**Hand-over note: flat round vacuum suction cup**

I visited a supplier of gripper components. It sells to machine builders, who fit the parts into robot vacuum grippers for sheet-metal panels. It needs a flat round suction cup with its own threaded port and expects 4,000 a year. Later it wants other port threads on the same cup, without paying for a new development.

What it must do:
- Lift 7 kg per cup, slowly and vertically, at -0.6 bar with a safety factor of two.
- Grip flat panels and gently curved ones, down to a convex radius of 100 mm. Some are steel only 0.5 mm thick and must not come away dished.
- Never let metal touch the panel, as many are already painted.
- Seal within a clear patch 75 mm across, also when fully drawn down.
- Last 500,000 grips on panels at up to 70 °C with a film of press oil.

What it must fit:
- The holder has a G1/4 female port to ISO 228-1, 11 mm deep, with a flat face round it. Vacuum comes through this port. The customer supplies a sealing washer 1.5 mm thick.
- The cup may reach 25 mm below the holder's face, washer included.
- It may weigh 50 g at most, because grippers carry many cups and the robot's payload is tight.

The machine builders compare prices cup by cup, so our works cost should stay below 8 euros.

We have CNC turning and milling, sheet-metal work, welding, presses for rubber and plastics, and assembly. Regional suppliers provide castings, forgings, extrusions, heat treatment, coatings and standard parts.

## Design

## What 7 kg asks of the sealing circle

A 7 kg panel with a factor of two needs 7 × 9.81 × 2 = 137 N, so I rate the cup at 140 N. At 0.06 N/mm² that takes 2,333 mm², a circle of 54.5 mm.

A 50 mm cup gives only 118 N even over its full circle. A 60 mm sealing edge gives 170 N in full, but falls below 140 N once the lip lies flat over more than 2.7 mm of its width. The edge is therefore 62 mm across: it gives 181 N in full, and still 140 N with 3.7 mm lying flat. A wider one would take more of the stroke that curved panels need. The free rim is 64.4 mm across.

The other load is twist. If 140 N acts with a friction coefficient of 1 at a mean radius of 20 mm, the cup slips on the panel at 2.8 N m. Every joint above it must hold more than that.

## A skirt that reaches round a curve

On a 100 mm convex radius, the surface 31 mm from the crest lies 4.9 mm lower. The free lip therefore stands 5.5 mm below the surface that stops the stroke.

The skirt is a cone, 33° inside and 38° outside. It thins from about 2.6 mm below the hub to 1.7 mm behind the lip, so it bends most easily where it must follow the panel. A 2.5 mm blend spreads the bending at its root.

The root lies at about 21 mm radius, 8 mm above the lip. As the lip rises 5.5 mm, its rim swings out to √(11.2² + 7.1² − 1.6²) + 21 ≈ 34.2 mm radius, or about 68 mm across. I estimate 15 N to flatten the skirt, about a tenth of 140 N; this is still to be tested.

## Keeping thin sheet flat

Over an open 54.5 mm circle, simply supported, 0.5 mm steel sheet would dish by up to about 0.9 mm at 0.6 bar. It needs support in the middle.

| Choice | Option | Result |
|---|---|---|
| Support | None | Dishes the sheet |
| | Continuous ring, 37 mm across | Can seal off the outer chamber, leaving 1,075 mm² × 0.06 = 65 N |
| | **Six pads with channels** | Supports the sheet and keeps the whole area under vacuum |
| Core of the hub | Tapped bush alone | A 16.5 mm collar on a 13.5 mm boss gives 71 mm² to pull on: 2 MPa in the rubber |
| | Bush and flange turned in one | About 70 g of 33 mm bar |
| | **Disc on a small bush** | About 31 g of sheet and bar |
| Port | Moulded into the rubber | Each new thread needs another insert and mould fit |
| | **Screwed in** | A new thread changes one turned piece |

The pads are 1 mm high. Six wedge channels of 15° part them and leave about 8 mm² in all at their narrow ends. One channel widens into a 6.2 mm pocket for a date stamp.

No metal reaches below the chamber floor, 1 mm behind the pads. On a flat panel, 140 N over about 715 mm² of pad is 0.20 MPa. With a modulus near 3.6 MPa, the 5.25 mm of rubber below the disc gives about 0.3 mm, which leaves 0.7 mm.

## Carrying the pull through the hub

The disc is 32 mm across and 1.5 mm thick, midway in a 10 mm hub. It has at least 4 mm of rubber above, below and around it. Even if only its lower face carries the pull, the bond sees 140 / 580 ≈ 0.24 MPa. Rubber also flows through six 3 mm holes and ties both sides together.

Even with the whole pull at its rim, the disc bends at about 63 MPa, averaged round the eye: 140 N × 8.25 mm over 49 mm of circumference. DC01 yields at 140 MPa or more.

The disc sits against the bush's collar, and six flats stop it turning. Six lugs staked from the bush's corners hold it from below. They overlap the disc by about 11 mm², so they bear at about 13 MPa. Welding would burn the zinc and the bonding coat; staking needs one press stroke.

## The nipple joint: tight, but removable

The stem is M10 × 1.25 with a 5.1 mm bore. Its relief is 8.2 mm across, which leaves a 1.55 mm wall and yields in torsion at 92 mm³ × 155 MPa ≈ 14 N m. An M8 × 1 stem with a 6.5 mm relief would yield near 5 N m.

A removable threadlocker typically holds about 6 N m warm and releases near 10 N m. That lies above the 2.8 N m of slip and below the stem's limit. These values need testing on this joint.

The hexagon lands on the steel boss, so metal sets the height. Round the boss, a moulded rubber bead stands 0.35 mm proud of that seat. With 1.85 mm of rubber above the collar, the squeeze is 19%. The bead saves an O-ring and its groove.

The 17 mm hexagon belongs to the nipple, so tightening the G1/4 thread puts no torque into the stem or the rubber.

## Materials and processes at 4,000 a year

| Piece | Material | Process | What it asks of the shape |
|---|---|---|---|
| Cup | Nitrile rubber, about 60 Shore A | Transfer moulding round the core | 5° hub draft; parting at the rim, away from the sealing edge |
| Support plate | Steel DC01 | Laser cutting, tumbling, phosphating, bonding coat | Flat, with all holes in one cut |
| Bush | Mild steel S235 | Turning, tapping, milled flats, zinc, phosphating, bonding coat | Fits 17 mm bar; corners that can be staked |
| Nipple | Aluminium 6061-T6 | Turning from hexagon bar | Reliefs behind both threads |

Nitrile withstands press oil and 70 °C. Natural rubber swells in oil, and silicone tears more easily.

In transfer moulding the tool closes on both ends of the bush before rubber flows, which keeps the seat and thread clean. Compression moulding would push rubber against a loose core. An injection tool with its runners is hard to repay at this volume, and so is a blanking die for the disc.

The nipple weighs about 7 g. In steel it would weigh about 20 g and bring the cup to 54 g, over the limit.

## Assembly and replacement

1. Slip the disc over the bush's flats from below and stake it.
2. Stand this core on the mould's pin, close the mould, transfer the rubber and cure it.
3. Set the cup on a nest that fits its channels, and press the hub down with a ring at 400 N.
4. Wet the stem with threadlocker and seat the nipple at 3 N m.

Apart from raw material, only the threadlocker and the coatings are bought in. There are no cables, and the hose belongs to the holder.

To replace a worn cup, hold the hub in the same nest and unscrew the nipple. At 10 N m the bond at the disc's rim sees 10,000 × 16 / 181,000 ≈ 0.9 MPa.

## Check against the brief

| Target | Verdict |
|---|---|
| 7 kg, factor of two, -0.6 bar | To be tested: 140 N against 137 N by calculation. Above 140 − 15 = 125 N the panel leaves the pads, but the lip's push then fades, so the lip lets go only near the full 140 N |
| Convex radius of 100 mm | To be tested; 5.5 mm of stroke covers the 4.9 mm drop |
| 0.5 mm sheet not dished | To be tested |
| No metal on the panel | Met by calculation on flat panels at 140 N, about 0.7 mm clear; to be tested on curved ones, where fewer pads share the load |
| 75 mm patch | Met by calculation, about 68 mm drawn down |
| 500,000 grips, 70 °C, oil | To be tested |
| G1/4 port, 11 mm deep | Met; the thread end is 10 mm long |
| 25 mm below the holder | Met: 22 mm plus the 1.5 mm washer |
| 50 g | Met: 40.4 g |
| Other port threads | Met; only the nipple changes |
| 8 euros | Not costed; the two-piece core, the laser-cut disc and the moulded bead serve it |

These weak spots remain, and the first stays open until the pull test:
- The lifting margin is thin, and a lip that lies flat over more than 3.7 mm may use it up.
- Sideways the cup relies on friction, and I expect about half the vertical hold on dry panels and much less on oily ones.
- The landed channels pass less air than the 20 mm² bore.
- The bush offers no grip for a tool, so changing a cup needs the nest.
- A worn cup takes its steel core with it.

I won't release the cup for 7 kg until a pull test at -0.6 bar has shown the 137 N. If it falls short, the sealing edge must grow again, and the stroke with it.

design.py (build123d, millimetres) builds the pieces and their assembly, and ends with product, the parts list, where each made piece names the folder of its shop programs. Its other words: bodies: what moves as one, the first standing still; joins: how the copies of a body hold; joints: a tree, each at 0 in the pose drawn; order: each copy with the way it comes from, and how far; show: about six seconds of the product at work; stands: false if it is held, hung or bolted down; mounted: what a wall, door or bench holds; set: formed after fitting; flexes: a piece that bends as the hinge; part_of: the larger machine; in_place: wound, tied or threaded where it sits; carries: the load of its use; yearly: how many are made in a year; spec: the ratings, loads, sizes and flows of such a product; tools: tool points with their payload.

FILE: design.py
"""Flat round vacuum suction cup, 62 mm, with a G1/4 male nipple."""

from math import ceil, cos, radians, sin, tan

from build123d import *


# Heights above the free lip
STROKE = 5.5  # to the support pads
FLOOR_Z = 6.5  # floor of the chamber; all metal ends here, behind the pads, and cannot scratch the work
HUB_Z = 16.5  # top of the hub
SEAT_Z = 17  # underside of the hexagon
SHOULDER_Z = 22  # mounting face

# Cup: lip, skirt and hub
SEAL_D = 62
RIM_D = 64.4
RIM_LAND = 0.3
LIP_R = 1
INNER_SLOPE = 33
OUTER_SLOPE = 38
GROOVE_D = 40.8  # the skirt runs into a round ring groove at the pads' feet
HUB_D = 41.5
HUB_DRAFT = 5
HUB_EDGE_R = 1.2
HUB_BLEND = 2.5
BEAD_D = 15.3  # sealing bead under the hexagon, drawn as moulded
BEAD_WIDTH = 1
BEAD_SQUEEZE = 0.35  # 19% of the rubber between hexagon and collar

# Cup: support pads and air channels
RECESS_D = 11.6
PADS = 6
PAD_FACE_D = 37
PAD_FOOT_D = 38.6
PAD_CORNER_R = 0.4
CHANNEL_ANGLE = 15
CHANNEL_DRAFT = 8
POCKET_D = 6.2  # room for the date stamp
POCKET_AT = 14.2

# Support plate
DISC_D = 32
DISC_T = 1.5
EYE_D = 15.5
EYE_AF = 14  # six flats key it to the bush
KEY_HOLES = 6  # the rubber flows through them
KEY_HOLE_D = 3
KEY_CIRCLE_D = 24

# Bush
BOSS_D = 13.5
COLLAR_D = 16.5  # backs the sealing bead and stops the plate
COLLAR_DROP = 1.5  # below the hexagon's seat
NOSE_LENGTH = 1  # the boss steps down to the recess, and rubber covers its shoulder
BOSS_BLEND = 0.5
BUSH_BREAK = 0.2
SPIGOT_PLAY = 0.2  # in the plate's eye
STAKE_D = 14  # bore of the ring punch, which clears the spigot's flats and upsets its six corners
STAKE_DEPTH = 0.8
LUG_D = 3  # the six lugs together shear at 2 kN
LUG_T = 0.6
LEAD_IN = 0.3  # on the spigot and at both mouths of the thread

# Nipple
PORT_D = 13.157  # G1/4 male, ISO 228-1
PORT_PITCH = 1.337
PORT_MINOR_D = 11.445
PORT_ANGLE = 55
PORT_CREST_D = 13  # truncated as the standard allows, to clear the port's round roots
PORT_PLAY = 0.06  # off the pitch diameter, the middle of class A
PORT_LENGTH = 10
PORT_NECK_D = 11.2  # relief and end face
PORT_RELIEF = 2  # 1.5 pitches for the threading tool
HEX_AF = 17
HEX_CORNER_D = 19.3  # the corners are skimmed
HEX_CHAMFER = 30
STEM_D = 10  # M10 x 1.25, ISO 261; the 7.7 engaged bear over twice what the hollow neck does
STEM_PITCH = 1.25
STEM_PLAY = 0.09  # off the pitch diameter, the middle of class 6g, with room for the bush's zinc
STEM_NECK_D = 8.2  # relief and end face
STEM_RELIEF = 2
RELIEF_R = 0.4
BORE_D = 5.1
BORE_CHAMFER = 0.3

# Ratings
VACUUM_BAR = 0.6
SUCTION_N = 140
PAYLOAD_KG = 7  # with a safety factor of two
GRAMS = 40.4

# Worked out
LIP_RISE = LIP_R * (1 - cos(radians(INNER_SLOPE)))
LIP_HALF = LIP_R * sin(radians(INNER_SLOPE))
PARTING_Z = LIP_RISE + (RIM_D / 2 - SEAL_D / 2 - LIP_HALF) * tan(radians(INNER_SLOPE))
RIM_Z = PARTING_Z + RIM_LAND
GROOVE_Z = LIP_RISE + (SEAL_D / 2 - LIP_HALF - GROOVE_D / 2) * tan(radians(INNER_SLOPE))
PAD_HEIGHT = FLOOR_Z - STROKE
DISC_Z = (FLOOR_Z + HUB_Z) / 2  # middle of the disc, with even rubber above and below: the origin of cup, plate and bush
BOSS_TOP, BOSS_END = SEAT_Z - DISC_Z, FLOOR_Z - DISC_Z
SPIGOT_D, SPIGOT_AF = EYE_D - SPIGOT_PLAY, EYE_AF - SPIGOT_PLAY
SPIGOT_END = -DISC_T / 2 - LUG_T - STAKE_DEPTH
TAP_DRILL = round(STEM_D - STEM_PITCH, 1)
HEX_HEIGHT = SHOULDER_Z - SEAT_Z
HEX_DROP = (HEX_CORNER_D - HEX_AF) / 2 * tan(radians(HEX_CHAMFER))
STEM_LENGTH = SEAT_Z - FLOOR_Z
NIPPLE_TOP = HEX_HEIGHT + PORT_LENGTH
PORT_ROOT_D = PORT_MINOR_D - PORT_PLAY
PORT_FLAT = PORT_PITCH / 6  # the round root of the thread as a flat


def corner(section, r, z):
    """The corner of a half section that lies nearest to radius r and height z."""
    return section.vertices().sort_by_distance((r, z, 0))[0]


def plate_eye():
    """The support plate's middle hole: a circle with six flats."""
    with BuildSketch() as eye:
        Circle(EYE_D / 2)
        RegularPolygon(EYE_AF / 2, 6, major_radius=False, mode=Mode.INTERSECT)
    return eye.sketch


def make_support_plate():
    """Steel disc that stiffens the hub; it is staked on the bush and vulcanised in."""
    eye = plate_eye()
    with BuildPart() as plate:
        with BuildSketch():
            Circle(DISC_D / 2)
            add(eye, mode=Mode.SUBTRACT)
            with PolarLocations(KEY_CIRCLE_D / 2, KEY_HOLES):
                Circle(KEY_HOLE_D / 2, mode=Mode.SUBTRACT)
        extrude(amount=DISC_T / 2, both=True)
    return plate.part


def make_bush(staked=True):
    """Tapped steel bush: six flats key the plate, which lies between the collar and six staked lugs."""
    bore, nose, boss, collar, spigot, half = STEM_D / 2, RECESS_D / 2, BOSS_D / 2, COLLAR_D / 2, SPIGOT_D / 2, DISC_T / 2
    step, ledge = BOSS_END + NOSE_LENGTH, BOSS_TOP - COLLAR_DROP
    with BuildPart() as bush:
        # Nose, lower boss, spigot, collar and the seat for the nipple
        with BuildSketch(Plane.XZ) as section:
            with BuildLine():
                Polyline((bore, BOSS_END), (nose, BOSS_END), (nose, step), (boss, step), (boss, SPIGOT_END), (spigot, SPIGOT_END),
                         (spigot, half), (collar, half), (collar, ledge), (boss, ledge), (boss, BOSS_TOP), (bore, BOSS_TOP), close=True)
            make_face()
            fillet([corner(section, *at) for at in ((nose, step), (boss, ledge))], BOSS_BLEND)
            chamfer([corner(section, *at) for at in ((boss, step), (collar, ledge), (boss, BOSS_TOP))], BUSH_BREAK)
            chamfer([corner(section, *at) for at in ((bore, BOSS_END), (bore, BOSS_TOP), (spigot, SPIGOT_END))], LEAD_IN)
        revolve(axis=Axis.Z)

        # Six flats on the spigot
        with BuildSketch(Plane.XY.offset(half)):
            Circle(collar)
            RegularPolygon(SPIGOT_AF / 2, 6, major_radius=False, mode=Mode.SUBTRACT)
        extrude(amount=SPIGOT_END - half, mode=Mode.SUBTRACT)

        # The punch sinks the spigot's corners, and their metal spreads under the plate
        if staked:
            with BuildSketch(Plane.XY.offset(SPIGOT_END)):
                Circle(collar)
                Circle(STAKE_D / 2, mode=Mode.SUBTRACT)
            extrude(amount=STAKE_DEPTH, mode=Mode.SUBTRACT)
            with BuildSketch(Plane.XY.offset(-half)):
                with PolarLocations(STAKE_D / 2, 6):
                    Circle(LUG_D / 2)
            extrude(amount=-LUG_T)
    return bush.part


def make_cup():
    """Rubber body: support pads, lip, skirt, hub and sealing bead, with room for plate and bush."""
    plate, bush, eye = make_support_plate(), make_bush(), plate_eye()
    recess, seal, rim, hub = RECESS_D / 2, SEAL_D / 2, RIM_D / 2, HUB_D / 2
    spread = tan(radians(CHANNEL_ANGLE / 2))
    slope, draft = tan(radians(OUTER_SLOPE)), tan(radians(HUB_DRAFT))
    foot_z = (RIM_Z + slope * (rim - hub - draft * HUB_Z)) / (1 - slope * draft)  # where hub and skirt meet
    foot = hub + draft * (HUB_Z - foot_z)
    from_lip, pad_face = Plane.XZ.shift_origin((0, 0, -DISC_Z)), Plane.XY.offset(STROKE - DISC_Z)
    with BuildPart() as cup:
        # Support ring with a bevelled edge
        with BuildSketch(from_lip):
            Polygon((recess, STROKE), (PAD_FACE_D / 2, STROKE), (PAD_FOOT_D / 2, FLOOR_Z), (recess, FLOOR_Z), align=None)
        revolve(axis=Axis.Z)

        # Wedge-shaped air channels part it into pads
        with BuildSketch(pad_face):
            with PolarLocations(0, PADS):
                Polygon((recess / 2, -spread * recess / 2), (seal, -spread * seal), (seal, spread * seal), (recess / 2, spread * recess / 2), align=None)
        extrude(amount=PAD_HEIGHT, taper=CHANNEL_DRAFT, mode=Mode.SUBTRACT)
        corners = cup.edges() - cup.edges().filter_by(Plane.XY)
        fillet(corners.sort_by_distance(pad_face.origin)[-2 * PADS:], PAD_CORNER_R)

        # One channel widens into a round pocket
        with BuildSketch(pad_face):
            with Locations((-POCKET_AT, 0)):
                Circle(POCKET_D / 2)
        extrude(amount=PAD_HEIGHT, taper=CHANNEL_DRAFT, mode=Mode.SUBTRACT)

        # Lip, skirt, hub, ring groove and sealing bead
        with BuildSketch(from_lip) as section:
            with BuildLine():
                lip = ThreePointArc((seal - LIP_HALF, LIP_RISE), (seal, 0), (seal + LIP_HALF, LIP_RISE))
                skirt = Line(lip @ 0, (GROOVE_D / 2, GROOVE_Z))
                groove = TangentArc(skirt @ 1, (PAD_FOOT_D / 2, FLOOR_Z), tangent=skirt % 1)
                Polyline(lip @ 1, (rim, PARTING_Z), (rim, RIM_Z), (foot, foot_z), (hub, HUB_Z),
                         (recess, HUB_Z), (recess, FLOOR_Z), groove @ 1)
            make_face()
            fillet(corner(section, hub, HUB_Z), HUB_EDGE_R)
            fillet(corner(section, foot, foot_z), HUB_BLEND)
            with Locations((BEAD_D / 2, HUB_Z)):
                SlotOverall(2 * (SEAT_Z + BEAD_SQUEEZE - HUB_Z), BEAD_WIDTH, rotation=90)
        revolve(axis=Axis.Z)

        # The rubber is cured round plate and bush, and through the key holes
        add([plate, bush], mode=Mode.SUBTRACT)
        extrude(eye, amount=DISC_T / 2, both=True, mode=Mode.SUBTRACT)
    return cup.part


def port_groove():
    """One turn of the groove of the G1/4 thread, rising from z = 0."""
    root, beyond = PORT_ROOT_D / 2, PORT_D / 2
    half_open = PORT_FLAT / 2 + (beyond - root) * tan(radians(PORT_ANGLE / 2))
    with BuildPart() as groove:
        with BuildLine() as turn:
            Helix(PORT_PITCH, PORT_PITCH, root)
        with BuildSketch(Plane.XZ):
            Polygon((root, -PORT_FLAT / 2), (beyond, -half_open), (beyond, half_open), (root, PORT_FLAT / 2), align=None)
        sweep(path=turn.line, is_frenet=True)
    return groove.part


def make_nipple():
    """Hexagon nipple, mount and vacuum port in one; z counts from the hexagon's underside."""
    groove = port_groove()
    bore, stem, stem_neck, port, port_neck = BORE_D / 2, STEM_D / 2, STEM_NECK_D / 2, PORT_CREST_D / 2, PORT_NECK_D / 2
    stem_flank, port_flank = stem - stem_neck, port - port_neck
    thread_from = HEX_HEIGHT + PORT_RELIEF / 2  # it runs out in the middle of the relief
    with BuildPart() as nipple:
        # Stem, hexagon blank and port, with their reliefs and the air bore
        with BuildSketch(Plane.XZ) as section:
            with BuildLine():
                Polyline((bore, -STEM_LENGTH), (stem_neck, -STEM_LENGTH), (stem, -STEM_LENGTH + stem_flank),
                         (stem, -STEM_RELIEF), (stem_neck, -STEM_RELIEF + stem_flank), (stem_neck, 0),
                         (HEX_AF / 2, 0), (HEX_CORNER_D / 2, HEX_DROP), (HEX_CORNER_D / 2, HEX_HEIGHT - HEX_DROP), (HEX_AF / 2, HEX_HEIGHT),
                         (port_neck, HEX_HEIGHT), (port_neck, HEX_HEIGHT + PORT_RELIEF - port_flank), (port, HEX_HEIGHT + PORT_RELIEF),
                         (port, NIPPLE_TOP - port_flank), (port_neck, NIPPLE_TOP), (bore, NIPPLE_TOP), close=True)
            make_face()
            fillet([corner(section, stem_neck, 0), corner(section, port_neck, HEX_HEIGHT)], RELIEF_R)
            chamfer([corner(section, bore, z) for z in (-STEM_LENGTH, NIPPLE_TOP)], BORE_CHAMFER)
        revolve(axis=Axis.Z)

        # Spanner flats
        with BuildSketch():
            RegularPolygon(HEX_AF / 2, 6, major_radius=False)
        extrude(amount=NIPPLE_TOP, both=True, mode=Mode.INTERSECT)

        # Mounting thread, G1/4 to ISO 228-1
        for k in range(ceil((NIPPLE_TOP - thread_from) / PORT_PITCH)):
            with Locations((0, 0, thread_from + k * PORT_PITCH)):
                add(groove, mode=Mode.SUBTRACT)
    return nipple.part


if __name__ == "__main__":
    assembly = Compound(children=[
        Location((0, 0, DISC_Z)) * make_cup(),  # Cup-1
        Location((0, 0, DISC_Z)) * make_support_plate(),  # Support plate-1
        Location((0, 0, DISC_Z)) * make_bush(),  # Bush-1
        Location((0, 0, SEAT_Z)) * make_nipple(),  # Nipple-1
    ])

product = {
    "name": "Flat round vacuum suction cup, 62 mm, G1/4 male",
    "yearly": 4000,
    "part_of": "vacuum gripper of a robot",
    "pieces": {
        "Cup": {"folder": "cup", "material": "rubber NBR", "finish": "#2a3675 rubber"},
        # Plate and bush are phosphated and sprayed with a rubber-to-metal bonding agent; the bush's ends and thread stay bright
        "Support plate": {"folder": "support_plate", "material": "steel DC01", "finish": "dark grey paint"},
        "Bush": {"folder": "bush", "material": "mild steel S235", "finish": "zinc steel", "set": True,
                 "threads": [{"male": False, "d": STEM_D, "pitch": STEM_PITCH, "from": [0, 0, BOSS_TOP], "to": [0, 0, BOSS_END]}]},
        "Nipple": {"folder": "nipple", "material": "aluminium 6061-T6", "finish": "aluminium",
                   "threads": [{"male": True, "d": STEM_D, "pitch": STEM_PITCH, "from": [0, 0, -STEM_LENGTH], "to": [0, 0, -STEM_RELIEF]},
                               {"male": True, "d": PORT_D, "pitch": PORT_PITCH, "from": [0, 0, NIPPLE_TOP], "to": [0, 0, HEX_HEIGHT + PORT_RELIEF]}]},
    },
    "bodies": {"lip": ["Cup-1"], "hub": ["Support plate-1", "Bush-1", "Nipple-1"]},
    "joins": [
        ["Bush-1", "Support plate-1", "stake"],
        ["Cup-1", "Support plate-1", "overmould"],
        ["Cup-1", "Bush-1", "overmould"],
        # Removable anaerobic threadlocker for 150 C, which also seals the thread. It holds 6 N m when warm, where the cup slips on
        # the work at 2.8, and lets go at about 10 N m when a worn cup is changed, where the stem's neck bears 14
        ["Nipple-1", "Bush-1", "glue"],
    ],
    # Vacuum draws the hub down until the pads land on the work, and the skirt springs back when it is vented.
    "joints": [{"name": "stroke", "type": "slide", "on": "lip", "moves": "hub", "at": [0, 0, STROKE / 2], "axis": [0, 0, -1],
                "range": [0, STROKE], "flexes": "Cup-1"}],
    "order": [
        {"put": ["Bush-1"]},
        {"put": ["Support plate-1"], "from": [0, 0, -1], "travel": 10},  # over the flats and against the collar, then staked
        {"put": ["Cup-1"], "in_place": "poured"},  # transfer moulded round plate and bush, which stand on the core's pin
        # Wetted with threadlocker and seated on the boss with 3 N m. Meanwhile a ring presses the hub with 400 N onto a nest that
        # fits its channels: the two hold 6 N m by friction alone, and the bond on the plate carries under 0.3 MPa
        {"put": ["Nipple-1"], "from": [0, 0, 1], "travel": 15},
    ],
    "show": [
        {"move": {"stroke": 1}, "seconds": 1},
        {"move": {"stroke": STROKE}, "seconds": 1.5},
        {"move": {"stroke": STROKE}, "seconds": 2},
        {"move": {"stroke": 0}, "seconds": 1.5},
    ],
    "stands": False,
    "mounted": ["Nipple-1"],
    "carries": [{"on": ["Cup-1"], "newtons": SUCTION_N}],
    "tools": [{"on": "Cup-1", "at": [0, 0, STROKE], "payload_kg": PAYLOAD_KG}],
    "spec": {
        "size": [RIM_D, RIM_D, SHOULDER_Z + PORT_LENGTH],
        "grams": GRAMS,
        "mates": [["Nipple-1", "G1/4"]],
        "loads": [{"on": "Support plate-1", "newtons": SUCTION_N, "way": [0, 0, -1]}],
        "flows": [{"of": "air", "bar": -VACUUM_BAR, "in": [0, 0, 1], "out": [0, 0, SHOULDER_Z + PORT_LENGTH - 1], "bore": BORE_D}],
    },
}
